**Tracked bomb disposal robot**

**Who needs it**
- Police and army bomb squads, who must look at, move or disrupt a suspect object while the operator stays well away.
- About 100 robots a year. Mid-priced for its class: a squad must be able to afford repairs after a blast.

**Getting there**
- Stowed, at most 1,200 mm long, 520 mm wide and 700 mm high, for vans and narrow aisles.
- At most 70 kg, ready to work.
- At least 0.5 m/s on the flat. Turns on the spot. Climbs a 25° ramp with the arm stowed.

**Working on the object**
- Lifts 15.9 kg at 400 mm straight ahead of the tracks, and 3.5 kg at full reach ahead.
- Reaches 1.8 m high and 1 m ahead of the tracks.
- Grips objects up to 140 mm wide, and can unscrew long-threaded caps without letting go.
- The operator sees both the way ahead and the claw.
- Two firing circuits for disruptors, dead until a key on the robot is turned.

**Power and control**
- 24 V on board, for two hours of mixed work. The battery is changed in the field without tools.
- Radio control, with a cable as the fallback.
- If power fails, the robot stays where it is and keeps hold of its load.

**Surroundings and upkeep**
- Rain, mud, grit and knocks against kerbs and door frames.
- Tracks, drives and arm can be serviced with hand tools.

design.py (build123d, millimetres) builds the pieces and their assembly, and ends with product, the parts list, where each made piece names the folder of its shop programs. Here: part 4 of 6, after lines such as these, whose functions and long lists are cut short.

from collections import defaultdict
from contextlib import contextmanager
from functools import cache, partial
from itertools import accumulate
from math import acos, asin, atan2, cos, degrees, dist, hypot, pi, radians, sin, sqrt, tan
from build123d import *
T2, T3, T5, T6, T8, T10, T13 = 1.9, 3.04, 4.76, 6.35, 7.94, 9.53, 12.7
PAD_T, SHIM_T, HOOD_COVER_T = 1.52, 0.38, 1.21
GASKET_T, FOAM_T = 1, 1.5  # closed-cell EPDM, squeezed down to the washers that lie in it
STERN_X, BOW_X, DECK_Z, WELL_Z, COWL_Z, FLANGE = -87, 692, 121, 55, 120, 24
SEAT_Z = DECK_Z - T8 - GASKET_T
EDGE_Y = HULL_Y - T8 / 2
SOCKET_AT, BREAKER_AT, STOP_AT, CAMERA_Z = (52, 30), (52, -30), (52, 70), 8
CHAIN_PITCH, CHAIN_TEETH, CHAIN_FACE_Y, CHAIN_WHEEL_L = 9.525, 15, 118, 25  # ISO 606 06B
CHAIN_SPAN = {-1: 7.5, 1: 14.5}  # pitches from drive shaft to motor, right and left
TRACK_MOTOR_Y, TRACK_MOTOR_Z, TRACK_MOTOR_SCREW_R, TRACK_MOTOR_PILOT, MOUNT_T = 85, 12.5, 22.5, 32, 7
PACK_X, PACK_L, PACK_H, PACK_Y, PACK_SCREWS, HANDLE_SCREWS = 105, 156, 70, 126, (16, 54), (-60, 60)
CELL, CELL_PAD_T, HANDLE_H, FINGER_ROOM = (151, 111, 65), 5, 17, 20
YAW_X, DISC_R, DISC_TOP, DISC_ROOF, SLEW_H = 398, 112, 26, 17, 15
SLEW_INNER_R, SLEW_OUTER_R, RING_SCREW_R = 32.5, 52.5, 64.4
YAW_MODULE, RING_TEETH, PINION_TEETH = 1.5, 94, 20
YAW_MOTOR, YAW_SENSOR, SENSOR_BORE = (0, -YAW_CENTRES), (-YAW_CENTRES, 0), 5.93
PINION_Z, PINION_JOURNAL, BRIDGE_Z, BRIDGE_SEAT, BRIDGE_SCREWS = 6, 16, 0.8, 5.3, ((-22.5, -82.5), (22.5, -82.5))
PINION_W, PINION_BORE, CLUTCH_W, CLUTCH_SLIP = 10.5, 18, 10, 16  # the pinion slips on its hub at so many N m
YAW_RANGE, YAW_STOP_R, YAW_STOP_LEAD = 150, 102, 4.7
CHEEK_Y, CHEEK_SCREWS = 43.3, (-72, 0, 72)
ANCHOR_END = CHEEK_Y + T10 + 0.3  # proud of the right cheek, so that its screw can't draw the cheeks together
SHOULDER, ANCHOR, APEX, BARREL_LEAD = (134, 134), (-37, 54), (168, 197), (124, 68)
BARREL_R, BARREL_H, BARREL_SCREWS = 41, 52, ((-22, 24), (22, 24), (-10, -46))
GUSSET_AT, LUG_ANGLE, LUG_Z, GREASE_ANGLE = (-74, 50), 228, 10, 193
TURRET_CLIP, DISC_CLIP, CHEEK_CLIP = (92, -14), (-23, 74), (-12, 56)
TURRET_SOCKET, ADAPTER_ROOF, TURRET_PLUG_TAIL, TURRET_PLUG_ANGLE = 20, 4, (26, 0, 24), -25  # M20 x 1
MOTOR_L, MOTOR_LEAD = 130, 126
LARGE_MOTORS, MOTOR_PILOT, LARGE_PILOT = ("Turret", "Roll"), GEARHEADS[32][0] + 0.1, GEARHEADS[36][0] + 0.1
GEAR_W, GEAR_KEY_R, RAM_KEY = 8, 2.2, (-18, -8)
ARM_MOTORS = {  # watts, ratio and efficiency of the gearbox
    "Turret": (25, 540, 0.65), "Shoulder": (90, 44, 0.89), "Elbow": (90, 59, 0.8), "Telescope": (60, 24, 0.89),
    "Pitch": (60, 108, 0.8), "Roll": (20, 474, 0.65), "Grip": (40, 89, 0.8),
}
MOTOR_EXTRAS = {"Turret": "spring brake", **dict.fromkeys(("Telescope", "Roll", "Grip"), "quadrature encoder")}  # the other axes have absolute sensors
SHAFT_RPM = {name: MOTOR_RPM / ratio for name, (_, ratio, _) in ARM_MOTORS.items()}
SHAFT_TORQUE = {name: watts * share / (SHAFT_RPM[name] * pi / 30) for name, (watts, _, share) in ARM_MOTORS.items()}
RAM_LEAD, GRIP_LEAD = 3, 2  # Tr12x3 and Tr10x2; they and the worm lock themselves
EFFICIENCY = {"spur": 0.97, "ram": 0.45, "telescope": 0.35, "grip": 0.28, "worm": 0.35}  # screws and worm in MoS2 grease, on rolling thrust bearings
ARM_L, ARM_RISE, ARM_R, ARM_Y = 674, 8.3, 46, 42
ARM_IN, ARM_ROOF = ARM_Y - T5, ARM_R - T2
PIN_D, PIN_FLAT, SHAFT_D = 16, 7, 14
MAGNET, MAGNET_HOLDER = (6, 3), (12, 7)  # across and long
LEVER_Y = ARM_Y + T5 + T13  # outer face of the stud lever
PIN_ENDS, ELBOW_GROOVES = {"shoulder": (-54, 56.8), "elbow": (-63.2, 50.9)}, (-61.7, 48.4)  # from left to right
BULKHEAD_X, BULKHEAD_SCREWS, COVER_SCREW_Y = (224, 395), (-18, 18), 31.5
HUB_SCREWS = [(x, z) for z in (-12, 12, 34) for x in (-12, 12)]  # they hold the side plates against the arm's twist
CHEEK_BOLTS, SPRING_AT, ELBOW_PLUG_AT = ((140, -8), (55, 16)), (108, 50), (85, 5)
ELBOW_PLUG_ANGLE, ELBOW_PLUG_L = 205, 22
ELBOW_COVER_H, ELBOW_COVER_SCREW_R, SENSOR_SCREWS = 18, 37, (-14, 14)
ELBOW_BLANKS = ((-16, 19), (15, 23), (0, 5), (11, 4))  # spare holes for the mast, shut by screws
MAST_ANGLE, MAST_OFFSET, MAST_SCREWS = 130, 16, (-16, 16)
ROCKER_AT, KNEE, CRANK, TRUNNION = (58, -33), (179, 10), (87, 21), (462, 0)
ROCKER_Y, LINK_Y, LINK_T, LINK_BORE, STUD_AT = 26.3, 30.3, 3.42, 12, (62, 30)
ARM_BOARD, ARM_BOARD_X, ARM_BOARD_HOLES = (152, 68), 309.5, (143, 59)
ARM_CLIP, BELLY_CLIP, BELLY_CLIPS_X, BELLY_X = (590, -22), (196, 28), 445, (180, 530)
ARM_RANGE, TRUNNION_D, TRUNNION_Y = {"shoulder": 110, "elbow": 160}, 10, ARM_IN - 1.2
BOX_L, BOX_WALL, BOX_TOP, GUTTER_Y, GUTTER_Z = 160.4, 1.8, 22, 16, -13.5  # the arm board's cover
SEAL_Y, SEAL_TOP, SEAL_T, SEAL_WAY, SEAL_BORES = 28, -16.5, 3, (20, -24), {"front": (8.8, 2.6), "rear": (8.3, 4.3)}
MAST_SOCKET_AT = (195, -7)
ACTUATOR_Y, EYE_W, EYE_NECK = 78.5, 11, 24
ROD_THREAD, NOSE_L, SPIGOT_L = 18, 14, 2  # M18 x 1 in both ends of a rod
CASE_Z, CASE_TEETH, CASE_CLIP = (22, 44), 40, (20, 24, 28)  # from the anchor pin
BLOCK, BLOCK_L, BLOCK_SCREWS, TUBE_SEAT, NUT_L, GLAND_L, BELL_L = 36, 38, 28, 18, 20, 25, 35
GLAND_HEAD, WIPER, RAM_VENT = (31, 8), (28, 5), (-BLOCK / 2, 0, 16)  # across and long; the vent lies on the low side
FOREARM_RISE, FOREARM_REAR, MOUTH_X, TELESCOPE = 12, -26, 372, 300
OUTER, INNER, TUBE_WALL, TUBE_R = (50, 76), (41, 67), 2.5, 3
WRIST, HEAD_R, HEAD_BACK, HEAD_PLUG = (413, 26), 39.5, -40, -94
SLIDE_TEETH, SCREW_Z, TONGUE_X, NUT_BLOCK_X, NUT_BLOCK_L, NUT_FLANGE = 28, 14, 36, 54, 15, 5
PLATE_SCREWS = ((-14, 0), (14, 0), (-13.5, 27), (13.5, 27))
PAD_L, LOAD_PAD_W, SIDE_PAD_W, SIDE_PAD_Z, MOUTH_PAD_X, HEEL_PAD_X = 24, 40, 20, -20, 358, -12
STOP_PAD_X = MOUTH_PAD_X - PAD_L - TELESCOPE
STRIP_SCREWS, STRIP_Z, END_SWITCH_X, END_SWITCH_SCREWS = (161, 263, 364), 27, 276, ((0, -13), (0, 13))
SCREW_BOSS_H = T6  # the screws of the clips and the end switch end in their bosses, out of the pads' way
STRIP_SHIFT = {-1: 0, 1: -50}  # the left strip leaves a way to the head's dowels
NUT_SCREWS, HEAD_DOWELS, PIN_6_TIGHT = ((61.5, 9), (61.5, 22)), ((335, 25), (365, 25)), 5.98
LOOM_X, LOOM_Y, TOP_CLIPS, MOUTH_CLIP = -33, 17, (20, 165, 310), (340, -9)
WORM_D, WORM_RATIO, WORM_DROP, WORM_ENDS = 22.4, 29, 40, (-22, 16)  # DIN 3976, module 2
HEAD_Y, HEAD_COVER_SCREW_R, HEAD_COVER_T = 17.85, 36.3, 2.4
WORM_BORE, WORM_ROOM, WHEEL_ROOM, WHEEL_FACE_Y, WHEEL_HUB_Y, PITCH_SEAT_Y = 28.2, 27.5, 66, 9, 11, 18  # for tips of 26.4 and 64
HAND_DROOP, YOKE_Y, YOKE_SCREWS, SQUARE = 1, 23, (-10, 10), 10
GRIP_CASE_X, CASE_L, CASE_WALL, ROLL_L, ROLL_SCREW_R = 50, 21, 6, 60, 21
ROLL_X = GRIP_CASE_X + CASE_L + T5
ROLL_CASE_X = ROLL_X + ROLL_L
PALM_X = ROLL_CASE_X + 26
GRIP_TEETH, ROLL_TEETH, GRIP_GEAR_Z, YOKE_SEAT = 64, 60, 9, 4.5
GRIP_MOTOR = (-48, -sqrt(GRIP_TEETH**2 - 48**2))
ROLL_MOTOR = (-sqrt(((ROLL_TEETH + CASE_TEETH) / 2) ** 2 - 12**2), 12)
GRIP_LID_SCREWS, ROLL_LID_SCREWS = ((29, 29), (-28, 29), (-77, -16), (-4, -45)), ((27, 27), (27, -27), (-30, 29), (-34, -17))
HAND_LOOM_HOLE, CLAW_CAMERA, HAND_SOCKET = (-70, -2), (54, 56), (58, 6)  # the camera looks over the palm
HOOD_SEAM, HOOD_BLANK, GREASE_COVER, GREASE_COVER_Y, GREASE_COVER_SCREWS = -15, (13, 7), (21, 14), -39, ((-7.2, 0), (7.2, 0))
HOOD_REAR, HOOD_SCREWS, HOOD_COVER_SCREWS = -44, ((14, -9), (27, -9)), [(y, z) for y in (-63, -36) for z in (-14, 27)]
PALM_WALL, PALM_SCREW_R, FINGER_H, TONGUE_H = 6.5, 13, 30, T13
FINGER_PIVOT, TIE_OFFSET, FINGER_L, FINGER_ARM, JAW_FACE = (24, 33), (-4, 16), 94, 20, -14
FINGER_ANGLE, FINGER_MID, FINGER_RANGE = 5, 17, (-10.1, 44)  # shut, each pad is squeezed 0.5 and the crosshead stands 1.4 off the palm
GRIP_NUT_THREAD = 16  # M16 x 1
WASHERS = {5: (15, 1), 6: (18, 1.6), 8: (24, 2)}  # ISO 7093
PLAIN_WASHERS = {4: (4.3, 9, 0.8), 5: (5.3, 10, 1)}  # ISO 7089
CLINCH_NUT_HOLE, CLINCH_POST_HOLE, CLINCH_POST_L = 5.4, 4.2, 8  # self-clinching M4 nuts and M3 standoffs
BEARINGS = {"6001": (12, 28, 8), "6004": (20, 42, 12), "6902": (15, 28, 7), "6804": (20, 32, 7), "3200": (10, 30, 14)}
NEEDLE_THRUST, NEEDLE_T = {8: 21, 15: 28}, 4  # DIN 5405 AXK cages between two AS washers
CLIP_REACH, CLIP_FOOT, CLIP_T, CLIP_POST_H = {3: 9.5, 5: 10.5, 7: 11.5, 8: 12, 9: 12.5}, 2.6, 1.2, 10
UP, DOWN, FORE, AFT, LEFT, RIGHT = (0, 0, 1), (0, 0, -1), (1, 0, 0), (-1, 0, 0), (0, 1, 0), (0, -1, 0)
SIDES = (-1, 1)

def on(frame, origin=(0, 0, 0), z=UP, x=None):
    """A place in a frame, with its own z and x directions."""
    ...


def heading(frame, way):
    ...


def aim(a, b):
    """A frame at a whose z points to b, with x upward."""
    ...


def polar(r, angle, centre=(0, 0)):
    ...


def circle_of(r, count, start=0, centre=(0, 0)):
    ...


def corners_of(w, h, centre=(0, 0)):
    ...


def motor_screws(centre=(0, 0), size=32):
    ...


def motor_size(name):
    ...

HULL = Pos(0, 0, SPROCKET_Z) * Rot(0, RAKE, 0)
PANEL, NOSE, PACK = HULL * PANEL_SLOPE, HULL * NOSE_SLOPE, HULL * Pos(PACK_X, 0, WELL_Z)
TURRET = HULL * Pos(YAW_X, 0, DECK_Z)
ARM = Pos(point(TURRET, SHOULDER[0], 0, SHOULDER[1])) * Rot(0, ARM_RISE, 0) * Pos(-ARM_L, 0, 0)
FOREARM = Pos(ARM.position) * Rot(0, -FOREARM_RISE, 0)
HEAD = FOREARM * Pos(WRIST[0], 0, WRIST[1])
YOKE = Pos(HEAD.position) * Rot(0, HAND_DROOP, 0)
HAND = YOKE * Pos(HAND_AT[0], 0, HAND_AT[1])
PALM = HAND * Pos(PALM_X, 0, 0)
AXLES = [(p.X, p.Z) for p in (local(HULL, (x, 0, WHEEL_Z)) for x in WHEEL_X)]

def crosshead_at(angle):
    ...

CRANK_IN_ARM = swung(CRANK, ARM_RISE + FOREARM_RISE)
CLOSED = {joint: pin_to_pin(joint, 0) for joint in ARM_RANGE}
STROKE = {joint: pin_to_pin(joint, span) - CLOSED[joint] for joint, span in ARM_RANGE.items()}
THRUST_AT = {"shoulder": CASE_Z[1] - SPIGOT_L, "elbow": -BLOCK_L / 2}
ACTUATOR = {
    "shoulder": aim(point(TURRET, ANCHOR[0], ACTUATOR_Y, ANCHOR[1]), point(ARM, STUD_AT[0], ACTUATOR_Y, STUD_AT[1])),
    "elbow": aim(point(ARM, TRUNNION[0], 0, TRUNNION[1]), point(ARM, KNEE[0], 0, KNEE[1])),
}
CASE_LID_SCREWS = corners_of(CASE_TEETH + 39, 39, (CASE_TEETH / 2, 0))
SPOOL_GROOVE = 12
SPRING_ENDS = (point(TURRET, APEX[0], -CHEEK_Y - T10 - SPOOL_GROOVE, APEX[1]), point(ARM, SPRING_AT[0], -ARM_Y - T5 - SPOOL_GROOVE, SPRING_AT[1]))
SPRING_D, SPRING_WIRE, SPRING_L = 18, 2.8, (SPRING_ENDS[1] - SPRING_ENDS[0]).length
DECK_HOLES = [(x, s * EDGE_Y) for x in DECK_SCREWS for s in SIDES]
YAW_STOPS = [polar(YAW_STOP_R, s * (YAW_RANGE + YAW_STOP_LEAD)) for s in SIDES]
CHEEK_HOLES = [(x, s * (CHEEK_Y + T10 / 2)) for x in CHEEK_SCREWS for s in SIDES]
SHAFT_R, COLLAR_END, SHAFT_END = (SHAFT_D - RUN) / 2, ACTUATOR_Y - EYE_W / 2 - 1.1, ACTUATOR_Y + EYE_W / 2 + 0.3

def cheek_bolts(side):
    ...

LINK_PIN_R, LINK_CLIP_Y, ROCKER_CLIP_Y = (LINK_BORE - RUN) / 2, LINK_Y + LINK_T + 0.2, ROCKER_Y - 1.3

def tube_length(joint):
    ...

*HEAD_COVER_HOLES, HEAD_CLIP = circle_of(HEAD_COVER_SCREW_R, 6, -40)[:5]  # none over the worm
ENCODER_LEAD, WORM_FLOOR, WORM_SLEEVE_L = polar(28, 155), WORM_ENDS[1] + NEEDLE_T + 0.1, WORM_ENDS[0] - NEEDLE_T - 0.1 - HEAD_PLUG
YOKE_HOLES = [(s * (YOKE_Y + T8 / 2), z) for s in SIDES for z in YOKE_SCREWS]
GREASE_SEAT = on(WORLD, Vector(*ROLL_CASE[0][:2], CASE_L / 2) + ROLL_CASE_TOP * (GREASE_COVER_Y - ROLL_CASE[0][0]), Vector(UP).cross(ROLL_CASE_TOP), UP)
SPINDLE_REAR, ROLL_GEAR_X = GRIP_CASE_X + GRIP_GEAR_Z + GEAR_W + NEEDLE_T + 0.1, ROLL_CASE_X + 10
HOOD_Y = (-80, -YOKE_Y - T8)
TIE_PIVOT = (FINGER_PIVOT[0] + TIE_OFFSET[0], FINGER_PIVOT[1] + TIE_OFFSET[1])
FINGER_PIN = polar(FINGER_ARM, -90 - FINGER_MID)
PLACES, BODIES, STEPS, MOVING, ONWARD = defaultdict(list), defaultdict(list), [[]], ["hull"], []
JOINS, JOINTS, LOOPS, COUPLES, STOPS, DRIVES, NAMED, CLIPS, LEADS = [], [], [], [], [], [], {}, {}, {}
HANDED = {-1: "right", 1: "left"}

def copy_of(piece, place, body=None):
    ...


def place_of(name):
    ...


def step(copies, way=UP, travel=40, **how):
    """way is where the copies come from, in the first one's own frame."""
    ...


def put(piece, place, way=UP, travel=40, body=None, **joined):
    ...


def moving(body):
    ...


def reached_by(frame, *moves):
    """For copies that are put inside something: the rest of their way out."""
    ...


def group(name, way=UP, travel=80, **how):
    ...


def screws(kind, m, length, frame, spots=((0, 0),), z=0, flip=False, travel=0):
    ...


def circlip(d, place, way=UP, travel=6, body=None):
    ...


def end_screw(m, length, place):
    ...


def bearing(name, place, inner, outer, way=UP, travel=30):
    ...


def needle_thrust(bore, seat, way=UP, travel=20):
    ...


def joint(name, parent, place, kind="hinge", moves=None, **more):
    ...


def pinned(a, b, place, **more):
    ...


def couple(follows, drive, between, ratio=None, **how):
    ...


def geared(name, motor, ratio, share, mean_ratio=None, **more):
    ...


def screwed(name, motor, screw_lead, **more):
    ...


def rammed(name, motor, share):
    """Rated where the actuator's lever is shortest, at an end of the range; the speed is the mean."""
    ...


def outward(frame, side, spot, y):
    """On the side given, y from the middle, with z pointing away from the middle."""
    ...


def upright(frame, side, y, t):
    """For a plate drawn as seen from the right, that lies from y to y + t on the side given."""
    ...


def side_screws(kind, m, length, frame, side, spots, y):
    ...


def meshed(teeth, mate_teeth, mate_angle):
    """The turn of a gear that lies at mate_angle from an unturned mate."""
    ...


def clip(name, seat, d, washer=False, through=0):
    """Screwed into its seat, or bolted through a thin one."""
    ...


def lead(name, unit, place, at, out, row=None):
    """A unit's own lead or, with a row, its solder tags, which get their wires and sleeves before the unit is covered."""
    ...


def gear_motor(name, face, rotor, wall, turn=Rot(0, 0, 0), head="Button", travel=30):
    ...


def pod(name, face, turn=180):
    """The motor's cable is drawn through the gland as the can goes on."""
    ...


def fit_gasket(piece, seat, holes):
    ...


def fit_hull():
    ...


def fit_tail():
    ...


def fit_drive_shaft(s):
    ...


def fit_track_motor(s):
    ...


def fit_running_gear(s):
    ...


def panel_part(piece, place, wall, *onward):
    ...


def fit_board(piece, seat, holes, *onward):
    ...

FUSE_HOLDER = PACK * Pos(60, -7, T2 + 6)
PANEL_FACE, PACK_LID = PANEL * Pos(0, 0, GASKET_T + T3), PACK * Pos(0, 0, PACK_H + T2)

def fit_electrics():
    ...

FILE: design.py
def fit_battery():
    with group("battery", heading(HULL, UP), 110):
        spacer = put("Battery spacer", PACK * Pos(0, 0, T2), travel=75, glue=put("Battery tray", PACK))
        put("Fuse holder", FUSE_HOLDER, travel=75, glue=spacer)
        for s in SIDES:
            put("Battery end", on(PACK, (0, s * PACK_Y, 0), (0, s, 0), (-s, 0, 0)))
            put("Battery", on(PACK, (0, s * (PACK_Y - CELL[1] / 2), T2), UP, (s, 0, 0)), travel=75)
        for s in SIDES:
            screws("Button", 4, 10, on(PACK, z=FORE), [(y * (PACK_Y + T13 / 2), z) for y in SIDES for z in PACK_SCREWS], s * PACK_L / 2, s < 0)
        with group("battery lid", heading(HULL, UP), 30):
            lid = put("Battery lid", PACK * Pos(0, 0, PACK_H))
            panel_part("Power socket", PACK_LID, T2)
            for s in SIDES:
                put("Battery pad", on(PACK, (0, s * (PACK_Y - 35), (PACK_H + T2 + CELL[2] + CELL_PAD_T) / 2), DOWN), glue=lid)  # squeezed by 38%
        for s in SIDES:
            put("Battery handle", on(PACK_LID, (0, s * EDGE_Y, 0), RIGHT), LEFT)
            screws("Button", 4, 25, PACK_LID, [(x, s * EDGE_Y) for x in HANDLE_SCREWS], HANDLE_H)
    step([copy_of("Thumb screw", PACK_LID * Pos(0, s * EDGE_Y, HANDLE_H)) for s in SIDES], travel=102)
    put("Angled plug", PACK_LID, travel=10)
    put("Straight plug", PANEL_FACE * Pos(*SOCKET_AT), travel=10)


def fit_turret_sensor(ring):
    seat, name = TURRET * Pos(*YAW_SENSOR, DISC_TOP), "sensor pinion"
    foot = TURRET * Pos(*YAW_SENSOR, PINION_Z)
    sensor, shaft = step([copy_of("Turret sensor", seat), copy_of("Turret sensor shaft", foot, name)], travel=25)
    put("Sensor nut", on(TURRET, (*YAW_SENSOR, DISC_ROOF), DOWN))
    pinion = put("Sensor pinion", foot * meshed(PINION_TEETH, RING_TEETH, 180), DOWN, body=name, press=shaft)
    joint(name, "turret", seat)
    couple(name, "turret", [pinion, ring], RING_TEETH / PINION_TEETH)
    lead("turret sensor", sensor, seat, (11, 0, 10), FORE)


TURRET_PORT = TURRET * Pos(0, 0, DISC_TOP - ADAPTER_ROOF) * Rot(0, 0, TURRET_PLUG_ANGLE)


def fit_turret():
    fit_gasket("Deck gasket", HULL * Pos(0, 0, SEAT_Z), DECK_HOLES)
    with group("deck", heading(HULL, UP), 30):
        put("Turret deck", HULL * Pos(0, 0, DECK_Z - T8))
        stops = screws("Cap", 5, 8, TURRET, YAW_STOPS)
        ring = put("Ring gear", TURRET)
        screws("Cap", 4, 16, TURRET, circle_of(RING_SCREW_R, 4, 45), -T8, True)
        step([copy_of("Slew bearing outer ring", TURRET * Rot(0, 0, 22.5)), copy_of("Slew bearing inner ring", TURRET * Rot(0, 0, 22.5), "turret")])
        screws("Cap", 5, 16, TURRET, circle_of(SLEW_OUTER_R, 8, 22.5), SLEW_H - 5.4)
    screws("Button", 5, 20, HULL, DECK_HOLES, DECK_Z)
    with moving("turret"):
        with group("slew adapter", heading(HULL, UP), 50):
            put("Slew adapter", TURRET)
            socket = put("Turret socket", TURRET_PORT, DOWN, 25)
            put("Socket nut", TURRET_PORT * Pos(0, 0, ADAPTER_ROOF))
        with group("turret", heading(HULL, UP), 30):
            stop_pin = put("Dowel 8x24", TURRET * Pos(YAW_STOP_R, 0, DISC_TOP - 24), press=put("Turret disc", TURRET))
            for s in SIDES:
                cheek = put("Turret cheek", upright(TURRET, s, CHEEK_Y, T10), LEFT)
                put("Bush 16x12", outward(TURRET, -s, SHOULDER, -CHEEK_Y), travel=15, press=cheek)
                if s < 0:
                    clip("turret cheek", on(TURRET, (CHEEK_CLIP[0], -CHEEK_Y, CHEEK_CLIP[1]), LEFT, UP), 5)
            screws("Sunk", 5, 20, TURRET, CHEEK_HOLES, DISC_ROOF, True)
            put("Cheek gusset", TURRET * Pos(GUSSET_AT[0], -CHEEK_Y - T10 - 10, DISC_TOP))
            side_screws("Button", 4, 30, TURRET, -1, [GUSSET_AT], CHEEK_Y + T10 + 20)
            lug = on(TURRET * Rot(0, 0, LUG_ANGLE), (DISC_R, 0, LUG_Z), FORE)
            put("Index lug", lug)
            screws("Sunk", 4, 10, lug, z=T5)
            screws("Button", 3, 4, on(TURRET * Rot(0, 0, GREASE_ANGLE), (DISC_R, 0, LUG_Z), FORE))
            face = on(TURRET, (*YAW_MOTOR, DISC_TOP), DOWN, AFT)
            motor = gear_motor("turret", face, "turret pinion", DISC_TOP - DISC_ROOF, head="Sunk")
            with group("slip clutch", heading(HULL, DOWN), 30), moving("turret pinion"):
                seat = face * Pos(0, 0, DISC_TOP - PINION_Z - PINION_W)
                pinion = put("Turret pinion", seat)
                clutch = put("Tolerance ring", seat, press=pinion)
                put("Pinion hub", seat, DOWN, press=clutch, glue=motor[1])  # retaining compound on the shaft
            put("Pinion bridge", TURRET, DOWN)
            screws("Cap", 4, 20, TURRET, BRIDGE_SCREWS, BRIDGE_SEAT, True)
            pod("turret", face, 0)
            fit_turret_sensor(ring)
        screws("Cap", 5, 20, TURRET, circle_of(SLEW_INNER_R, 8, 22.5), DISC_TOP)
        put("Turret plug", TURRET_PORT, travel=15, press=socket)  # latches itself
        clip("turret clip", on(TURRET, (*TURRET_CLIP, DISC_TOP), UP, RIGHT), 9)
        clip("disc", TURRET * Pos(*DISC_CLIP, DISC_TOP), 3)
        put("Anchor shaft", outward(TURRET, 1, ANCHOR, 0), travel=110)
        end_screw(6, 12, outward(TURRET, -1, ANCHOR, ANCHOR_END))
    joint("turret", "hull", TURRET, range=[-YAW_RANGE, YAW_RANGE])
    STOPS.extend({"joint": "turret", "at": s * YAW_RANGE, "between": [stop_pin, head]} for s, head in zip(SIDES, stops))
    couple("turret pinion", "turret", [pinion, ring], -RING_TEETH / PINION_TEETH)
    geared("turret", motor, RING_TEETH / PINION_TEETH, EFFICIENCY["spur"], brake=True)


def fit_ram(name, block_piece):
    """Thrust block, screw, nut, tube, rod and eye of a linear actuator."""
    seat, screw, rod = ACTUATOR[name] * Pos(0, 0, THRUST_AT[name]), f"{name} screw", f"{name} rod"
    thrust = put(block_piece, seat)
    JOINS.append([bearing("3200", seat, screw, MOVING[-1], DOWN)[0], thrust, "press"])
    spindle = put(f"{name.capitalize()} lead screw", seat, travel=60, body=screw)
    put("Thrust nut", on(seat, z=DOWN), body=screw, glue=spindle)
    put("Key 3x10", on(seat, (GEAR_KEY_R, 0, sum(RAM_KEY) / 2), FORE, UP), body=screw, glue=spindle)
    with moving(rod):
        nut = put(f"{name.capitalize()} lead nut", seat * Pos(0, 0, TUBE_SEAT), travel=STROKE[name] + 40)
        push_rod = put(f"{name.capitalize()} rod", seat * Pos(0, 0, TUBE_SEAT + NUT_L), travel=STROKE[name] + 20, glue=nut)
    tube = put(f"{name.capitalize()} tube", seat * Pos(0, 0, TUBE_SEAT), travel=CLOSED[name], glue=thrust)
    gland = put("Rod gland", seat * Pos(0, 0, TUBE_SEAT + tube_length(name)), travel=70, glue=tube)  # retaining compound
    put("Rod wiper", place_of(gland) * Pos(0, 0, GLAND_HEAD[1] - WIPER[1]), travel=70, press=gland)
    put("Breather", on(seat, RAM_VENT, AFT), travel=6)
    with moving(rod):
        end = ACTUATOR[name] * Pos(0, 0, CLOSED[name])
        put("Bush 14x12", on(end, (0, -EYE_W / 2, 0), RIGHT), travel=20, press=put("Rod eye", end, glue=push_rod))
    joint(rod, MOVING[-1], seat, "slide", range=[0, STROKE[name]])
    couple(screw, rod, [spindle, nut], -360 / RAM_LEAD, unit=True)
    STOPS.append({"joint": rod, "at": STROKE[name], "between": [nut, gland]})
    return seat, thrust, spindle


def fit_shoulder_actuator():
    frame = ACTUATOR["shoulder"]
    with group("shoulder actuator", LEFT, 40), moving("shoulder actuator"):
        seat, _, spindle = fit_ram("shoulder", "Thrust block")
        put("Actuator case", frame, DOWN)
        screws("Cap", 4, 45, seat, corners_of(BLOCK_SCREWS, BLOCK_SCREWS), BLOCK_L)
        face, turn = seat * Pos(CASE_TEETH, 0, SPIGOT_L), meshed(CASE_TEETH, CASE_TEETH, 0)
        motor = gear_motor("shoulder", on(face, z=DOWN, x=LEFT), "shoulder pinion", CASE_WALL, turn)
        wheel = put("Gear 40", seat * Pos(0, 0, -9 - GEAR_W), DOWN, body="shoulder screw", glue=spindle)
        pinion = put("Gear 40", on(face, z=DOWN, x=LEFT) * turn * Pos(0, 0, 9 + SPIGOT_L), body="shoulder pinion", glue=motor[1])
        pod("shoulder", on(face, z=DOWN, x=LEFT))
        put("Bush 14x12", on(frame, (0, -EYE_W / 2, 0), RIGHT), travel=20, press=put("Actuator foot", frame, DOWN))
        screws("Cap", 3, 12, frame, CASE_LID_SCREWS, CASE_Z[0] - CASE_WALL, True)
        clip("actuator", on(frame, CASE_CLIP, LEFT, AFT), 3)
    for body, place in (("turret", outward(TURRET, 1, ANCHOR, SHAFT_END)), ("lower arm", outward(ARM, 1, STUD_AT, SHAFT_END))):
        with moving(body):
            end_screw(6, 12, place)
    joint("shoulder actuator", "turret", outward(TURRET, 1, ANCHOR, ACTUATOR_Y))
    joint("shoulder screw", "shoulder actuator", seat)
    pinned("shoulder rod", "lower arm", outward(ARM, 1, STUD_AT, ACTUATOR_Y))
    couple("shoulder pinion", "shoulder screw", [pinion, wheel], 1)
    rammed("shoulder", motor, EFFICIENCY["spur"])


def from_knee(s, y, end):
    return on(ARM, (KNEE[0], s * y, KNEE[1]), (0, s, 0), (end[0] - KNEE[0], 0, end[1] - KNEE[1]))


def fit_knee_lever(piece, s, y, end):
    name, place = f"{HANDED[s]} {piece.lower()}", from_knee(s, y, end)
    with group(name, (0, s, 0), 40), moving(name):
        lever = put(piece, place)
        for x in (0, dist(KNEE, end)):
            put("Eye bush", place * Pos(x, 0), travel=8, press=lever)


def fit_link(s):
    name = f"{HANDED[s]} link"
    fit_knee_lever("Link", s, LINK_Y, CRANK_IN_ARM)
    circlip(LINK_BORE, outward(ARM, s, KNEE, LINK_CLIP_Y), body="elbow rod")
    circlip(LINK_BORE, outward(FOREARM, s, CRANK, LINK_CLIP_Y), body="forearm")
    joint(name, "elbow rod", outward(ARM, s, KNEE, LINK_Y))
    pinned(name, "forearm", outward(FOREARM, s, CRANK, LINK_Y))


def fit_elbow_actuator():
    with group("elbow actuator"), moving("elbow actuator"):
        seat, thrust, spindle = fit_ram("elbow", "Trunnion block")
        for s in SIDES:
            put("Dowel 10x20", outward(ARM, s, TRUNNION, TRUNNION_Y - 14), press=thrust)
        put("Coupling", seat * Pos(0, 0, -31), DOWN, body="elbow screw", glue=spindle)
        put("Coupling bell", on(seat, z=DOWN))
        face = seat * Pos(0, 0, -BELL_L - T5)
        with group("elbow motor", heading(seat, DOWN), 30):
            put("Bell plate", face)
            motor = gear_motor("elbow", face * Rot(0, 0, 90), "elbow screw", T5, Rot(0, 0, -90), "Sunk")
        screws("Cap", 4, 80, seat, corners_of(BLOCK_SCREWS, BLOCK_SCREWS), BLOCK_L)
        put("Knee pin", outward(ARM, -1, KNEE, 0), travel=50, body="elbow rod")
        for s in SIDES:
            fit_knee_lever("Rocker", s, ROCKER_Y, ROCKER_AT)
    joint("elbow actuator", "lower arm", outward(ARM, 1, TRUNNION, 0))
    for s in SIDES:
        joint(f"{HANDED[s]} rocker", "lower arm", outward(ARM, s, ROCKER_AT, ROCKER_Y))
        pinned("elbow rod", f"{HANDED[s]} rocker", outward(ARM, s, KNEE, ROCKER_Y))
    rammed("elbow", motor, 1)


ALONG_FOREARM, ALONG_HAND = on(FOREARM, z=FORE), on(HAND, z=FORE)
HAND_PORT, MAST_PORT = on(HAND, (GRIP_CASE_X + CASE_L, *HAND_SOCKET), AFT), on(ARM, (*MAST_SOCKET_AT, -ARM_R), DOWN)
FOREARM_CLIPS = {
    **{(f"forearm {k + 1}", 8): on(FOREARM, (x, LOOM_Y - CLIP_REACH[8], OUTER[1] / 2 + SCREW_BOSS_H), UP, LEFT) for k, x in enumerate(TOP_CLIPS)},
    ("mouth", 7): on(FOREARM, (MOUTH_CLIP[0], OUTER[0] / 2 + SCREW_BOSS_H, MOUTH_CLIP[1]), LEFT, DOWN),
}


def fit_pad(seat, tube, pad="Slide pad", shim="Pad shim"):
    put(shim, seat, travel=5, glue=tube)
    return put(pad, seat * Pos(0, 0, SHIM_T), travel=5, press=tube)


def fit_forearm():
    y = OUTER[0] / 2
    outer = put("Outer tube", FOREARM)
    switch = outward(FOREARM, -1, (END_SWITCH_X, 0), y + SCREW_BOSS_H)
    cranks = {s: put("Crank plate", upright(FOREARM, s, y, T5), (0, 0, -s), weld=outer) for s in SIDES}  # TIG
    for seat in (*FOREARM_CLIPS.values(), *[switch * Pos(*spot) for spot in END_SWITCH_SCREWS]):
        put("Screw boss", seat * Pos(0, 0, -SCREW_BOSS_H), weld=outer)
    for s in SIDES:
        with reached_by(FOREARM, (-130, 0, 0)):
            put("Crank pin", outward(FOREARM, s, CRANK, 0), DOWN, 16, press=cranks[s])
        put("Guide strip", outward(FOREARM, -s, (STRIP_SHIFT[s], STRIP_Z), TUBE_WALL - y), FORE, 280, glue=outer)  # the screws only peg it
        side_screws("Sunk", 3, 4, FOREARM, s, [(x + STRIP_SHIFT[s], STRIP_Z) for x in STRIP_SCREWS], y)
        with reached_by(FOREARM, (40, 0, 0)):
            mouth_pad = fit_pad(outward(FOREARM, -s, (MOUTH_PAD_X, SIDE_PAD_Z), TUBE_WALL - y), outer)
            fit_pad(on(FOREARM, (MOUTH_PAD_X, 0, s * (OUTER[1] / 2 - TUBE_WALL)), (0, 0, -s)), outer, "Load pad", "Load pad shim")
    lead("end switch", put("End switch", switch), switch, (16, 0, 7), FORE)  # trips once, 6 before the telescope is in; the encoder counts the rest
    screws("Button", 4, 8, switch, END_SWITCH_SCREWS, CLIP_FOOT)
    with moving("inner tube"), group("inner tube", heading(FOREARM, AFT), 430):
        inner = put("Inner tube", FOREARM)
        with group("telescope nut", heading(FOREARM, AFT), 125):
            put("Nut block", FOREARM)
            nut = put("Telescope lead nut", on(ALONG_FOREARM, (0, SCREW_Z, NUT_BLOCK_X + NUT_BLOCK_L + NUT_FLANGE), DOWN), DOWN)
        for s in SIDES:
            side_screws("Sunk", 3, 8, FOREARM, s, NUT_SCREWS, INNER[0] / 2)
            _, stop_pad = [fit_pad(outward(FOREARM, s, (x, SIDE_PAD_Z), INNER[0] / 2), inner) for x in (HEEL_PAD_X, STOP_PAD_X)]
            fit_pad(on(FOREARM, (HEEL_PAD_X, 0, s * INNER[1] / 2), (0, 0, s)), inner, "Load pad", "Load pad shim")
        put("Home flag", outward(FOREARM, -1, (END_SWITCH_X, 0), INNER[0] / 2 - T2), glue=inner)
    front = ALONG_FOREARM * Pos(0, 0, TONGUE_X + T10)
    plate, axis = on(front, z=DOWN, x=AFT), front * Pos(0, SCREW_Z)
    with group("telescope drive", heading(FOREARM, AFT), 420):
        bearer = put("Telescope plate", plate)
        put("Plain bush 8x6", axis * Pos(0, 0, -6.2), press=bearer)
        face, turn = plate * Pos(0, -SCREW_Z), Rot(0, 0, 180 / SLIDE_TEETH)
        motor = gear_motor("telescope", face, "telescope pinion", T10, turn, "Sunk")
        pinion = put("Gear 28", face * turn * Pos(0, 0, T10 + 1.1), body="telescope pinion", glue=motor[1])
        with moving("telescope screw"):
            needle_thrust(8, axis)
            spindle = put("Telescope lead screw", axis)
            needle_thrust(8, on(axis, (0, 0, NEEDLE_T - 1 - T10), DOWN))
            put("Key 3x8", on(axis, (GEAR_KEY_R, 0, -T10 - 1.1 - GEAR_W / 2), FORE, UP))
            wheel = put("Gear 28", on(axis, (0, 0, -T10 - 1.1), DOWN))
            put("Nut M6", on(axis, (0, 0, -T10 - 1.1 - GEAR_W), DOWN), glue=spindle)
        heel = put("Elbow block", FOREARM, AFT)
        screws("Cap", 3, 16, front, PLATE_SCREWS)
    lead("telescope", motor[0], front, (10.2, -SCREW_Z - 11, 108), (0.68, -0.73, -2), (0.73, 0.68, 0))
    joint("telescope screw", "forearm", axis)
    joint("telescope", "forearm", ALONG_FOREARM, "slide", "inner tube", range=[0, TELESCOPE])
    STOPS.extend([{"joint": "telescope", "at": 0, "between": [inner, heel]}, {"joint": "telescope", "at": TELESCOPE, "between": [stop_pad, mouth_pad]}])
    couple("telescope screw", "telescope", [spindle, nut], -360 / RAM_LEAD, unit=True)
    couple("telescope pinion", "telescope screw", [pinion, wheel], 1)
    screwed("telescope", motor, RAM_LEAD)


def fit_wrist():
    axis, worm_axis = outward(YOKE, 1, (0, 0), 0), on(HEAD, (0, 0, -WORM_DROP), FORE)
    plate, flank = on(HEAD, (HEAD_PLUG - T10, 0, -WRIST[1]), FORE), outward(HEAD, 1, (0, 0), 0)
    with moving("inner tube"):
        with group("wrist head", heading(FOREARM, FORE), 200):
            head = put("Wrist head", HEAD)
            put("Plain bush 8x8", worm_axis * Pos(0, 0, WORM_FLOOR), DOWN, 130, press=head)
            needle_thrust(8, worm_axis * Pos(0, 0, WORM_ENDS[1]), DOWN, 130)
            JOINS.append([bearing("6902", axis * Pos(0, 0, -PITCH_SEAT_Y), "hand", "inner tube", travel=40)[0], head, "press"])
            with group("pitch shaft", LEFT, 55), moving("hand"):
                shaft = put("Pitch shaft", axis)
                for s in SIDES:
                    put("Key 6x20", on(axis, (s * 6.5, 0, 0), (s, 0, 0), UP))
                wheel = put("Worm wheel", axis, travel=50, glue=shaft)  # retaining compound
                put("Pitch encoder rotor", axis * Pos(0, 0, WHEEL_FACE_Y), glue=wheel)
            worm = put("Worm", worm_axis, DOWN, 130, body="worm")  # wound in through the wheel's teeth
            needle_thrust(15, on(worm_axis, (0, 0, WORM_ENDS[0]), DOWN), travel=80)
            with group("worm sleeve", heading(FOREARM, AFT), 80):
                put("Plain bush 15x12", worm_axis * Pos(0, 0, HEAD_PLUG + WORM_SLEEVE_L - 12), press=put("Worm sleeve", worm_axis * Pos(0, 0, HEAD_PLUG)))
            with group("head cover", LEFT, 30):
                cover = put("Head cover", flank)
                JOINS.append([bearing("6902", axis * Pos(0, 0, WHEEL_HUB_Y), "hand", "inner tube", DOWN)[0], cover, "press"])
                encoder = put("Pitch encoder", on(flank, (0, 0, HEAD_Y - SPIGOT_L), DOWN), glue=cover)
            side_screws("Button", 3, 8, HEAD, 1, HEAD_COVER_HOLES, HEAD_Y + HEAD_COVER_T)
            with group("pitch motor", heading(FOREARM, AFT), 30):
                put("Pitch plate", plate)
                motor = gear_motor("pitch", plate * Pos(0, -SCREW_Z), "worm", T10, head="Sunk")
            screws("Cap", 3, 16, plate, PLATE_SCREWS, flip=True)
        for spot in HEAD_DOWELS:
            JOINS.append([put("Dowel 6x40", outward(FOREARM, 1, spot, -20), travel=50, press=head), "Inner tube-1", "press"])
        post = on(HEAD, (HEAD_CLIP[0], HEAD_Y + HEAD_COVER_T, HEAD_CLIP[1]), LEFT, UP)
        put("Clip standoff", post)
        clip("head", post * Pos(0, 0, CLIP_POST_H), 7)
    lead("pitch", motor[0], plate, (10.2, -SCREW_Z - 11, -108), (0.68, -0.73, 2), (0.73, 0.68, 0))
    lead("pitch sensor", encoder, HEAD, (ENCODER_LEAD[0], HEAD_Y - SPIGOT_L, ENCODER_LEAD[1]), LEFT, FORE)  # potted in its hole with silicone
    joint("pitch", "inner tube", outward(YOKE, -1, (0, 0), 0), moves="hand", range=[FOREARM_RISE + HAND_DROOP - 90, FOREARM_RISE + HAND_DROOP + 90])
    couple("worm", "pitch", [worm, wheel], WORM_RATIO, unit=True)
    geared("pitch", motor, WORM_RATIO, EFFICIENCY["worm"])


def fit_hand():
    case, lid, roll_case = [ALONG_HAND * Pos(0, 0, x) for x in (GRIP_CASE_X, GRIP_CASE_X + CASE_L, ROLL_CASE_X)]
    for s in SIDES:
        put("Yoke cheek", upright(YOKE, s, YOKE_Y, T8), (0, 0, -s))
        end_screw(5, 10, outward(YOKE, s, (0, 0), YOKE_Y + T8))
    face = case * Pos(*GRIP_MOTOR) * Rot(0, 0, 90)
    turn = Rot(0, 0, -90) * meshed(GRIP_TEETH, GRIP_TEETH, degrees(atan2(*GRIP_MOTOR[::-1])))
    with group("grip drive", heading(HAND, FORE), 150):
        put("Grip case", case)
        grip_motor = gear_motor("grip", face, "grip pinion", CASE_WALL, turn)
        grip_pinion = put("Gear 64", face * turn * Pos(0, 0, GRIP_GEAR_Z), body="grip pinion", glue=grip_motor[1])
        pod("grip", face)
    screws("Cap", 4, 16, case, YOKE_HOLES, YOKE_SEAT)
    with group("roll drive", heading(HAND, FORE), 90):
        housing = put("Roll housing", ALONG_HAND * Pos(0, 0, ROLL_X))
        for x, way in ((ROLL_X, DOWN), (ROLL_CASE_X - 7, UP)):
            JOINS.append([bearing("6804", ALONG_HAND * Pos(0, 0, x), "claw", "hand", way)[0], housing, "press"])
        put("Loom grommet", lid * Pos(*HAND_LOOM_HOLE, T5), press=put("Grip lid", lid, DOWN))
        screws("Sunk", 4, 12, lid, circle_of(ROLL_SCREW_R, 4, 45), flip=True)
        put("Roll motor sleeve", ALONG_HAND * Pos(*ROLL_MOTOR, ROLL_X), AFT)
        with group("roll case", heading(HAND, FORE), 140):
            put("Roll case", roll_case)
            put("Grease cover", roll_case * GREASE_SEAT)
            screws("Cap", 3, 6, roll_case * GREASE_SEAT, GREASE_COVER_SCREWS, T2)
            face, turn = roll_case * Pos(*ROLL_MOTOR), meshed(CASE_TEETH, ROLL_TEETH, degrees(atan2(*ROLL_MOTOR[::-1])))
            roll_motor = gear_motor("roll", face, "roll pinion", CASE_WALL, turn)
            roll_pinion = put("Roll pinion", face * turn * Pos(0, 0, ROLL_GEAR_X - ROLL_CASE_X), body="roll pinion", glue=roll_motor[1])
        screws("Sunk", 4, 12, roll_case, circle_of(ROLL_SCREW_R, 4, 45), CASE_WALL)
        with moving("claw"):
            spindle = put("Roll spindle", ALONG_HAND, travel=95)
            put("Circlip 20", ALONG_HAND * Pos(0, 0, ROLL_X - 1.2), DOWN, 10)
            put("Bush 8x9.5", ALONG_HAND * Pos(0, 0, PALM_X), press=spindle)
            put("Plain bush 8x8", ALONG_HAND * Pos(0, 0, SPINDLE_REAR), DOWN, press=spindle)
        put("Roll lid", roll_case * Pos(0, 0, CASE_L))
        screws("Button", 3, 10, roll_case, ROLL_LID_SCREWS, CASE_L + T3)
        with moving("grip screw"):
            screw = put("Grip screw", ALONG_HAND, travel=115)
            needle_thrust(8, on(ALONG_HAND, (0, 0, SPINDLE_REAR), DOWN))
            put("Key 3x8", on(case, (GEAR_KEY_R, 0, GRIP_GEAR_Z + GEAR_W / 2), FORE, UP))
            grip_wheel = put("Gear 64", case * Pos(0, 0, GRIP_GEAR_Z), DOWN, glue=screw)
            put("Nut M6", on(case, (0, 0, GRIP_GEAR_Z), DOWN), glue=screw)
        socket = panel_part("Hand socket", HAND_PORT, T5)
        panel_part("Camera", lid * Pos(*CLAW_CAMERA, T5) * Rot(0, 0, 30), T5)
    for spot in GRIP_LID_SCREWS:
        with reached_by(case, (0, 60, 0) if spot[1] > 0 else (-40, 0, 0) if spot[0] < GRIP_MOTOR[0] else (0, -80, 0)):
            screws("Sunk", 4, 25, case, [spot], flip=True)
    put("Hand plug", HAND_PORT, travel=14, press=socket)  # latches itself
    lead("roll", roll_motor[0], face, (-6, 0, -MOTOR_L), DOWN, LEFT)
    joint("claw roll", "hand", ALONG_HAND * Pos(0, 0, ROLL_CASE_X), moves="claw")
    joint("grip screw", "hand", ALONG_HAND * Pos(0, 0, PALM_X))
    couple("roll pinion", "claw roll", [roll_pinion, spindle], -ROLL_TEETH / CASE_TEETH)
    couple("grip pinion", "grip screw", [grip_pinion, grip_wheel], -1)
    couple("grip screw", "grip", [screw, "Grip nut-1"], -360 / GRIP_LEAD, unit=True)
    geared("claw roll", roll_motor, ROLL_TEETH / CASE_TEETH, EFFICIENCY["spur"])
    screwed("grip", grip_motor, GRIP_LEAD, **{"with": "claw roll"})  # at the crosshead; each jaw presses with a tenth of it


def fit_claw():
    stand, middle = crosshead_at(FINGER_ANGLE), Pos(0, 0, -FINGER_H / 2)
    palm = put("Palm", PALM, FORE, 50)
    screws("Sunk", 4, 16, ALONG_HAND, circle_of(PALM_SCREW_R, 4, 45), PALM_X + PALM_WALL)
    with group("crosshead", heading(PALM, FORE), 40), moving("crosshead"):
        put("Grip nut", on(PALM, (stand, 0, 0), FORE), glue=put("Crosshead", PALM * Pos(stand, 0)))
    joint("grip", "claw", on(PALM, (stand, 0, 0), FORE), "slide", "crosshead", range=[crosshead_at(a) - stand for a in FINGER_RANGE])
    for s in SIDES:
        half, (finger, jaw, tie) = on(PALM, z=(0, 0, s)), [f"{HANDED[s]} {part}" for part in ("finger", "jaw", "tie link")]
        pivot, tie_pivot = [half * Pos(*p) * Rot(0, 0, FINGER_ANGLE) for p in (FINGER_PIVOT, TIE_PIVOT)]
        knuckle = half * Pos(*polar(FINGER_L, FINGER_ANGLE, FINGER_PIVOT))
        with group(finger, heading(half, LEFT), 60), moving(jaw):
            tip = put("Jaw", knuckle)
            put("Jaw pad", on(knuckle, (53, JAW_FACE, 0), RIGHT), glue=tip)
            with moving(finger):
                put("Dowel 5x30", pivot * Pos(*FINGER_PIN) * middle, press=put("Finger", pivot, AFT))
            put("Tie link", tie_pivot, LEFT, body=tie)
            put("Dowel 5x30", knuckle * middle, press=tip)
            put("Dowel 5x40", knuckle * Pos(*TIE_OFFSET, -20), travel=45, press=tip)
        for place in (pivot, tie_pivot):
            put("Dowel 5x40", place * Pos(0, 0, -20), travel=45, press=palm)
        joint(finger, "claw", pivot)
        joint(jaw, finger, knuckle)
        joint(tie, "claw", tie_pivot)
        pinned(tie, jaw, knuckle * Pos(*TIE_OFFSET))
        pinned("crosshead", finger, pivot * Pos(*FINGER_PIN), type="slot", along=heading(half, LEFT))


def fit_angle_sensor(name, face, out):
    sensor = put("Angle sensor", face)
    screws("Button", 3, 12, face, [(x, 0) for x in SENSOR_SCREWS], 8)
    lead(f"{name} sensor", sensor, face, (18 * out[0], 18 * out[1], 5), out, UP)


def fit_main_pin(name, place):
    pin = put(f"{name.capitalize()} pin", place, travel=125)
    end = place * Pos(0, 0, PIN_ENDS[name][1])
    put("Magnet", end * Pos(0, 0, -MAGNET[1]), glue=put("Magnet holder", end, glue=pin))  # magnetised across
    screws("Set", 6, 12, on(place, z=FORE), z=PIN_FLAT + 12)


def fit_board_cover():
    middle = ARM * Pos(ARM_BOARD_X, 0)
    with group("board cover", heading(ARM, DOWN), 75):
        cover = put("Board cover", middle)
        for end, s in (("front", 1), ("rear", -1)):
            seat = on(middle, (s * (BOX_L / 2 - SEAL_T), 0, 0), (s, 0, 0), (0, s, 0))
            seal = put(f"Loom seal {end}", seat, travel=10, glue=cover)
            for way, y in zip(("loom", "lead"), SIDES):
                CLIPS[f"{end} {way}"] = hold(seat, (y * SEAL_WAY[0], SEAL_WAY[1], SEAL_T / 2), UP, by=seal)
    JOINS.extend([cover, f"Arm side {HANDED[s]}-1", "glue"] for s in SIDES)  # polyurethane


def fit_arm():
    fit_elbow_actuator()
    with moving("forearm"):
        with group("forearm", heading(ARM, UP), 120):
            fit_forearm()
            fit_wrist()
            with moving("hand"):
                fit_hand()
            with moving("claw"):
                fit_claw()
        fit_main_pin("elbow", on(FOREARM, z=RIGHT, x=AFT))
        for s in SIDES:
            fit_link(s)
            put("Elbow spacer", outward(FOREARM, s, (0, 0), OUTER[0] / 2 + T5))
        for (name, d), seat in FOREARM_CLIPS.items():
            clip(name, seat, d)
    for s in SIDES:
        with group(f"{HANDED[s]} arm side", (0, s, 0), 30):
            side = put(f"Arm side {HANDED[s]}", upright(ARM, s, ARM_IN, T5))
            put(f"Elbow cheek {HANDED[s]}", upright(ARM, s, ARM_Y, T5), (0, 0, -s))
            put("Bush 16x12", outward(ARM, -s, (0, 0), -ARM_IN), press=side)
            put("Bush 10x7", outward(ARM, -s, TRUNNION, -ARM_IN), press=side)
            end_screw(5, 12, outward(ARM, s, CHEEK_BOLTS[0], ARM_Y + T5))
            side_screws("Button", 5, 10, ARM, s, [cheek_bolts(s)[1]], ARM_Y + T5)
            put("Rocker stud", outward(ARM, s, ROCKER_AT, 0), DOWN)
            side_screws("Sunk", 5, 20, ARM, s, [ROCKER_AT], ARM_Y + T5)
            if s < 0:
                clip("arm", on(ARM, (ARM_CLIP[0], -ARM_IN, ARM_CLIP[1]), LEFT, DOWN), 9, washer=True)
            else:
                put("Bush 16x12", outward(ARM, s, (0, 0), LEVER_Y), press=put("Stud lever", upright(ARM, s, ARM_Y + T5, T13), DOWN))
                put("Actuator stud", outward(ARM, s, STUD_AT, 0))
                end_screw(6, 12, outward(ARM, -s, STUD_AT, -ARM_IN))
        with reached_by(ARM, (0, 0, -30)):
            circlip(LINK_BORE, outward(ARM, s, ROCKER_AT, ROCKER_CLIP_Y), DOWN)
        circlip(PIN_D, outward(FOREARM, -1, (0, 0), ELBOW_GROOVES[s < 0]), (0, 0, -s), body="forearm")
    step([copy_of("Bulkhead", on(ARM, (x, 0, 0), FORE)) for x in BULKHEAD_X], RIGHT, 95)
    put("Shoulder hub", on(ARM, (ARM_L, 0, 0), RIGHT), FORE, 70)
    for s in SIDES:
        side_screws("Button", 4, 14, ARM, s, [(x, z) for x in BULKHEAD_X for z in BULKHEAD_SCREWS], ARM_Y)
        side_screws("Sunk", 6, 16, ARM, s, [(ARM_L + x, z) for x, z in HUB_SCREWS], ARM_Y)
    fit_board_cover()
    with group("arm belly", heading(ARM, DOWN), 40):
        belly = put("Arm belly", ARM * Pos(0, 0, -ARM_R))
        panel_part("Accessory socket", MAST_PORT, T2)
        for spot in corners_of(*ARM_BOARD_HOLES, (ARM_BOARD_X, 0)):
            put("Clinch standoff", ARM * Pos(*spot, -ARM_R), DOWN, press=belly)
        put("Cover gasket", ARM * Pos(ARM_BOARD_X, 0, (GASKET_T - FOAM_T) / 2 - ARM_ROOF), glue=belly)
        fit_board("Arm board", ARM * Pos(ARM_BOARD_X, 0, CLINCH_POST_L - ARM_R), corners_of(*ARM_BOARD_HOLES))
        put("Clip post", ARM * Pos(*BELLY_CLIP, -ARM_ROOF))
        clip("belly", on(ARM, (*BELLY_CLIP, CLIP_POST_H - ARM_ROOF), UP, RIGHT), 8, through=CLIP_POST_H + T2)
        for s, d in zip(SIDES, (9, 3)):
            clip(f"belly {HANDED[s]}", on(ARM, (BELLY_CLIPS_X, s * COVER_SCREW_Y, -ARM_ROOF), UP, (0, -s, 0)), d, through=T2)
    screws("Button", 4, 10, ARM, [(x, s * COVER_SCREW_Y) for x in BULKHEAD_X for s in SIDES], -ARM_R, True)


ELBOW_FACE, SHOULDER_FACE = outward(ARM, -1, (0, 0), ARM_Y + T5), outward(TURRET, -1, SHOULDER, CHEEK_Y + T10)

def fit_covers():
    with moving("turret"):
        fit_angle_sensor("shoulder", SHOULDER_FACE, RIGHT)
    with moving("lower arm"):
        fit_angle_sensor("elbow", ELBOW_FACE, FORE)
        put("Elbow connector", ELBOW_FACE * Pos(*ELBOW_PLUG_AT) * Rot(0, 0, ELBOW_PLUG_ANGLE))
        put("Elbow cover", ELBOW_FACE)
        screws("Button", 4, 22, ELBOW_FACE, circle_of(ELBOW_COVER_SCREW_R, 3, MAST_ANGLE + 90), ELBOW_COVER_H)
        screws("Button", 3, 6, ELBOW_FACE, ELBOW_BLANKS, ELBOW_COVER_H)
        mast = ELBOW_FACE * Rot(0, 0, MAST_ANGLE) * Pos(0, MAST_OFFSET, ELBOW_COVER_H)
        put("Mast bracket", on(mast, z=RIGHT), LEFT)
        screws("Button", 4, 16, mast, [(x, 0) for x in MAST_SCREWS], 12)
        put("Arm top", ARM * Pos(0, 0, ARM_ROOF), FORE, 480)
        for s in SIDES:
            with reached_by(ARM, (0, s * 80, 0)):
                screws("Button", 4, 10, ARM, [(x, s * COVER_SCREW_Y) for x in BULKHEAD_X], ARM_R)
        screws("Button", 4, 10, ARM, [(ARM_L, s * COVER_SCREW_Y) for s in SIDES], ARM_R)
    with moving("turret"):
        put("Shoulder barrel", SHOULDER_FACE)
        screws("Cap", 4, 50, SHOULDER_FACE, BARREL_SCREWS, 42)
    with moving("hand"):
        put("Wrist hood", HAND, RIGHT, 60)
        side_screws("Cap", 4, 55, HAND, -1, HOOD_SCREWS, -HOOD_Y[0])
        put("Hood screw", outward(HAND, -1, HOOD_BLANK, -HOOD_Y[0]), travel=10)
        back = ALONG_HAND * Pos(0, 0, HOOD_REAR - HOOD_COVER_T)
        put("Hood cover", back, DOWN, 10)
        step([copy_of("Hood screw", on(back, (*spot, 0), DOWN)) for spot in HOOD_COVER_SCREWS], travel=10)
    for body, place in (("turret", outward(TURRET, -1, APEX, CHEEK_Y + T10)), ("lower arm", outward(ARM, -1, SPRING_AT, ARM_Y + T5))):
        with moving(body):
            put("Spring spool", place)
            end_screw(5, 25, place * Pos(0, 0, SPOOL_GROOVE + 2))
    put("Balance spring", aim(*SPRING_ENDS) * Pos(0, 0, SPRING_D / 2), RIGHT)


def fit_robot():
    fit_hull()
    fit_tail()
    panel_part("Camera", on(HULL, (BOW_X, 0, CAMERA_Z), FORE), T3, (-300, 0, 0), (0, 0, 150))
    for s in SIDES:
        fit_drive_shaft(s)
    for s in SIDES:
        fit_track_motor(s)
    step([copy_of("Axle", outward(HULL, 1, spot, 0)) for spot in AXLES], travel=360)
    fit_electrics()
    for s in SIDES:
        fit_running_gear(s)
    fit_battery()
    fit_turret()
    with moving("lower arm"):
        with group("arm", heading(ARM, UP), 160):
            fit_arm()
        fit_main_pin("shoulder", outward(ARM, -1, (ARM_L, 0), 0))
    joint("shoulder", "turret", outward(TURRET, 1, SHOULDER, 0), moves="lower arm", range=[0, ARM_RANGE["shoulder"]])
    joint("elbow", "lower arm", outward(ARM, -1, (0, 0), 0), moves="forearm", range=[0, ARM_RANGE["elbow"]])
    fit_shoulder_actuator()
    fit_covers()


def from_the_hull_out(body="hull"):
    return [each for j in JOINTS if j["on"] == body for each in (j, *from_the_hull_out(j["moves"]))]


# Materials, finishes and bought parts

AL, AL_SHEET, AL_HARD, STAINLESS, ALLOY, ACETAL = "aluminium 6061-T6", "aluminium 5052-H32", "aluminium 7075-T6", "stainless steel 303", "alloy steel 42CrMo4", "acetal (POM)"
GREY, BLACK, RED, OLIVE, RUST, AMBER = "#8fa6b8 paint", "#26262a anodised", "#a3122e anodised", "#62573a anodised", "#6b3220 anodised", "#b8935c plastic"
BRIGHT, DARK_STEEL, BLACK_PLASTIC, BLACK_RUBBER = "stainless steel", "blackened steel", "black plastic", "black rubber"
MADE = {
    (AL_SHEET, GREY): ["Hull side right", "Hull side left", "Belly", "Nose deck", "Battery well", "Rear panel", "Deck ledge", "Panel ledge", "Data plate"],
    (AL, GREY): ["Turret deck", "Skirt right", "Skirt left"],
    (AL_HARD, GREY): ["Side rail"],
    (AL_SHEET, BLACK): ["Battery tray", "Battery lid", "Arm top", "Arm belly", "Hood cover"],
    (AL, "#2e2022 anodised"): ["Hub cover", "Index lug"],
    (AL, BLACK): ["Aerial block", "Battery end", "Battery handle", "Bearing housing", "Sprocket hub", "Wheel cap", "Tension slide", "Jack block", "Tail frame", "Tail cheek",
                  "Turret disc", "Turret cheek", "Cheek gusset", "Motor block", "Arm side right", "Arm side left", "Elbow cover", "Mast bracket", "Bulkhead", "Shoulder hub",
                  "Thrust block", "Trunnion block", "Shoulder tube", "Elbow tube", "Actuator case", "Actuator foot", "Coupling bell", "Bell plate", "Outer tube", "Inner tube",
                  "Stud lever", "Screw boss", "Crank plate", "Elbow block", "Wrist head", "Head cover", "Grip case", "Grip lid", "Roll housing", "Roll case", "Roll lid", "Palm"],
    (AL, "aluminium"): ["Motor mount", "Slew adapter", "Axle spacer", "Idler spacer", "Skirt post", "Scraper cap", "Elbow spacer", "Telescope plate", "Pitch plate", "Nut block",
                        "Stern plate", "Worm sleeve", "Motor slide right", "Motor slide left", "Chain wheel spacer"],
    (AL, "#3b3936 anodised"): ["Shoulder rod", "Elbow rod"],
    (AL, OLIVE): ["Elbow cheek right", "Elbow cheek left", "Panel rail", "Tether fork"],
    (AL, RED): ["Motor can", "Roll motor sleeve", "Jaw", "Grease cover"],
    (AL, RUST): ["Wheel disc"],
    (AL_HARD, BLACK): ["Ring gear", "Gear 64", "Roll spindle", "Yoke cheek", "Finger", "Tie link"],
    (ALLOY, DARK_STEEL): ["Axle", "Turret pinion", "Gear 40", "Gear 28", "Shoulder pin", "Elbow pin", "Anchor shaft", "Actuator stud", "Rocker stud", "Knee pin", "Pitch shaft", "Coupling",
                          "Crosshead", "Pinion hub", "Roll pinion"],
    ("structural steel S355", "zinc steel"): ["Rocker", "Link", "Home flag"],
    (STAINLESS, BRIGHT): ["Drive shaft", "Tail axle", "Spring spool", "Rod eye", "Crank pin"],
    ("phosphor bronze", "bronze"): ["Pinion bridge", "Rod gland"],
    ("brass C260", "brass"): ["Guide strip", "Pad shim", "Load pad shim"],
    ("brass C360", "brass"): ["Magnet holder"],
    ("spring steel", "#8a744a zinc"): ["Balance spring"],
    (ACETAL, BLACK_PLASTIC): ["Tail wheel", "Slide pad", "Load pad", "Sensor pinion"],
    ("PA6", AMBER): ["Sprocket half"],
    ("PA12", AMBER): ["Rear bumper", "Front bumper"],
    ("PA12", "#303034 plastic"): ["Shoulder barrel", "Wrist hood", "Board cover"],
    ("rubber", AMBER): ["Track"],  # millable polyurethane of 90 Shore A
    ("rubber NR", BLACK_RUBBER): ["Tyre", "Jaw pad", "Battery spacer"],
    ("rubber EPDM", BLACK_RUBBER): ["Loom seal front", "Loom seal rear"],
    ("foam", BLACK_RUBBER): ["Battery pad", "Panel gasket", "Deck gasket", "Cover gasket"],
    ("FR4", "green plastic"): ["Main board", "Arm board"],
}


def thread(male, d, pitch, start, end, spots=((0, 0),)):
    return [{"male": male, "d": d, "pitch": pitch, "from": [x, y, start], "to": [x, y, end]} for x, y in spots]


def unit(name, material, finish, grams, threads=None):
    return {"bought": name, "material": material, "finish": finish, "grams": grams, **({"threads": threads} if threads else {})}


LEAD_SCREW = "lead screw Tr12x3 with bronze nut, ends machined, stroke {:.0f}"
TRACK_MOTOR = "planetary gear motor 60 mm, 24 V 180 W, 50:1, 65 rpm, 21 N m (45 peak), 500 N radial, shaft 15 x 46, with 24 V spring brake"
SLEW, WORM_SET = "bolted crossed roller bearing 55 x 120 x 15, sealed, static 29.5 kN", "worm reducer gear set, 40 centres, module 2, 29:1, ground hard worm, CuAl10Ni wheel"
GRIP_SET, LINING = "lead screw Tr10x2 with flanged bronze nut, ends machined", "mild steel strip with sintered bronze and PTFE lining"
RING_ENCODER, TURRET_SENSOR = "frameless absolute inductive ring encoder 35 x 60, 5 V, PWM output, with lead", "sealed five-turn potentiometer 10 k, 6 mm split knurled shaft, with lead"
BOUGHT = {
    **{f"{name} motor{part}": unit(f"planetary gear motor {motor_size(name)} mm, 24 V {watts} W, {ratio}:1, {SHAFT_RPM[name]:.0f} rpm, {SHAFT_TORQUE[name]:.1f} N m"
                                     + (f", with {MOTOR_EXTRAS[name]}" if name in MOTOR_EXTRAS else ""), "steel", "steel", grams, threads)
       for name, (watts, ratio, _) in ARM_MOTORS.items() for case, shaft in [(430, 20) if name in LARGE_MOTORS else (360, 11)]
       for part, grams, threads in (("", case + 2 * watts, thread(False, 3, 0.5, 0, -8, motor_screws(size=motor_size(name)))), (" shaft", shaft, None))},
    **{f"{name.capitalize()} lead screw": unit(LEAD_SCREW.format(stroke), "steel", "steel", round(0.7 * stroke + 45), thread(True, 10, 0.75, 0, -7)) for name, stroke in STROKE.items()},
    **{f"{name.capitalize()} lead nut": unit(LEAD_SCREW.format(stroke), "bronze", "bronze", 75, thread(True, ROD_THREAD, 1, NUT_L, NUT_L + NOSE_L)) for name, stroke in STROKE.items()},
    "Telescope lead nut": unit(LEAD_SCREW.format(TELESCOPE), "bronze", "bronze", 29, thread(True, ROD_THREAD, 1, NUT_FLANGE, NUT_FLANGE + NOSE_L)),
    "Telescope lead screw": unit(LEAD_SCREW.format(TELESCOPE), "steel", "steel", 250, thread(True, 6, 1, -T10 - 1.1 - GEAR_W, -T10 - 7.1 - GEAR_W)),
    "Grip screw": unit(GRIP_SET, "steel", "steel", 60, thread(True, 6, 1, GRIP_CASE_X + GRIP_GEAR_Z, GRIP_CASE_X + GRIP_GEAR_Z - 5.4)),
    "Grip nut": unit(GRIP_SET, "bronze", "bronze", 19, thread(True, GRIP_NUT_THREAD, 1, -7, 7)),
    "Worm": unit(WORM_SET, "steel", "steel", 217),
    "Worm wheel": unit(WORM_SET, "bronze", "bronze", 315),
    "Track motor": unit(TRACK_MOTOR, "steel", "black paint", 2300, thread(False, 5, 0.8, 0, -11, circle_of(TRACK_MOTOR_SCREW_R, 4, 45))),
    "Track motor shaft": unit(TRACK_MOTOR, "steel", "steel", 98),
    "Drive chain wheel": unit("finish-bored chain wheel for 06B-1, z 15, hub 33 x 25, 20 H7 with keyway", "steel", "steel", 135),
    "Motor chain wheel": unit("finish-bored chain wheel for 06B-1, z 15, hub 33 x 25, 15 H7 with keyway", "steel", "steel", 160),
    **{f"Chain {HANDED[s]}": unit(f"roller chain 06B-1, simplex, {2 * CHAIN_SPAN[s] + CHAIN_TEETH:.0f} pitches", "steel", "steel", round(7.8 * CHAIN_SPAN[s] + 58)) for s in SIDES},
    "Slew bearing outer ring": unit(SLEW, "bearing steel", "ground steel", 631),
    "Slew bearing inner ring": unit(SLEW, "bearing steel", "ground steel", 369, thread(False, 5, 0.8, SLEW_H, 0, circle_of(SLEW_INNER_R, 8))),
    **{f"Bearing {name} {ring} ring": {"bought": f"BEARING {name}"} for name in BEARINGS for ring in ("inner", "outer")},
    **{f"Bearing 3200 {ring} ring": unit("double-row angular contact ball bearing 3200-2RS", "bearing steel", "steel", grams) for ring, grams in (("inner", 14), ("outer", 37))},
    "Shaft seal": unit("radial shaft seal with dust lip 25 x 40 x 7, NBR", "rubber NBR", BLACK_RUBBER, 9),
    "Seal sleeve": unit("seal running sleeve 20 x 25 x 10, stainless, 58 HRC, plunge-ground", "stainless steel 420", "ground steel", 14),
    "Track carcass": unit("endless flat belt 34 x 3.3 x 1786 with wound aramid cords, 3 kN at 1% stretch, punched", "rubber", "#77756e plastic", 225),
    "Cleat link": unit("belt link plate with two barbed pins, stainless", "stainless steel", BRIGHT, 2.4),
    **{f"Needle thrust bearing {bore}": unit(f"needle thrust cage AXK{bore:02}{d} with two AS washers", "bearing steel", "steel", round((d * d - bore**2) / 55)) for bore, d in NEEDLE_THRUST.items()},
    **{f"Plain bush {bore}x{length}": unit(f"composite bush {bore} x {bore + 2} x {length}", LINING, "tin-plated steel", round(bore * length / 39, 1)) for bore, length in ((8, 6), (8, 8), (15, 12))},
    "Eye bush": unit("composite bush 12 x 14, parted to 3.4", LINING, "tin-plated steel", 1),
    **{f"Bush {bore}x{length}": unit(f"flanged composite bush {bore} x {bore + 2} x {length}", LINING, "tin-plated steel", round(bore * (length + 4) / 41, 1))
       for bore, length in ((8, 9.5), (10, 7), (14, 12), (16, 12))},
    **{f"Dowel {size}": {"bought": f"ISO2338 {size}"} for size in ("5x12", "5x30", "5x40", "6x40", "8x24", "8x50", "10x20")},
    **{f"Key {w}x{length}": unit(f"parallel key DIN6885 {form} {w} x {w} x {length}, steel C45", "steel C45", "steel", round(w * w * length / 135, 1))
       for form, w, length in (("B", 3, 8), ("B", 3, 10), ("A", 6, 20))},
    "Tolerance ring": unit(f"torque-limiting tolerance ring {PINION_JOURNAL} x {PINION_BORE} x {CLUTCH_W}, stainless, slips at {CLUTCH_SLIP} N m", "stainless spring steel 301", BRIGHT, 1.5),
    **{f"Washer M{m}": unit(f"large washer ISO7093 M{m}, {d} x {t}, stainless", "stainless steel", BRIGHT, round(d * d * t / 180, 1)) for m, (d, t) in WASHERS.items()},
    **{f"Plain washer M{m}": {"bought": f"ISO7089 M{m}"} for m in PLAIN_WASHERS},
    "Clip post": unit("aluminium spacer 4.3 x 8 x 10", "aluminium", BLACK, 1),
    "Clip standoff": unit("male-female hexagon standoff M4 x 10 + 8, stainless", "stainless steel", BRIGHT, 3, thread(True, 4, 0.7, 0, -8) + thread(False, 4, 0.7, CLIP_POST_H, 1)),
    "Sunk screw M6x16": {"bought": "ISO10642 M6x16 10.9", "finish": "zinc steel"},
    "Clinch nut": {"bought": "CLINCH M4"},
    "Clinch standoff": {"bought": "STANDOFF M3x8"},
    "Lock nut": {"bought": "ISO10511 M4"},
    "Nut M6": {"bought": "ISO4032 M6"},
    "Thrust nut": {"bought": "ISO4035 M10x0.75"},
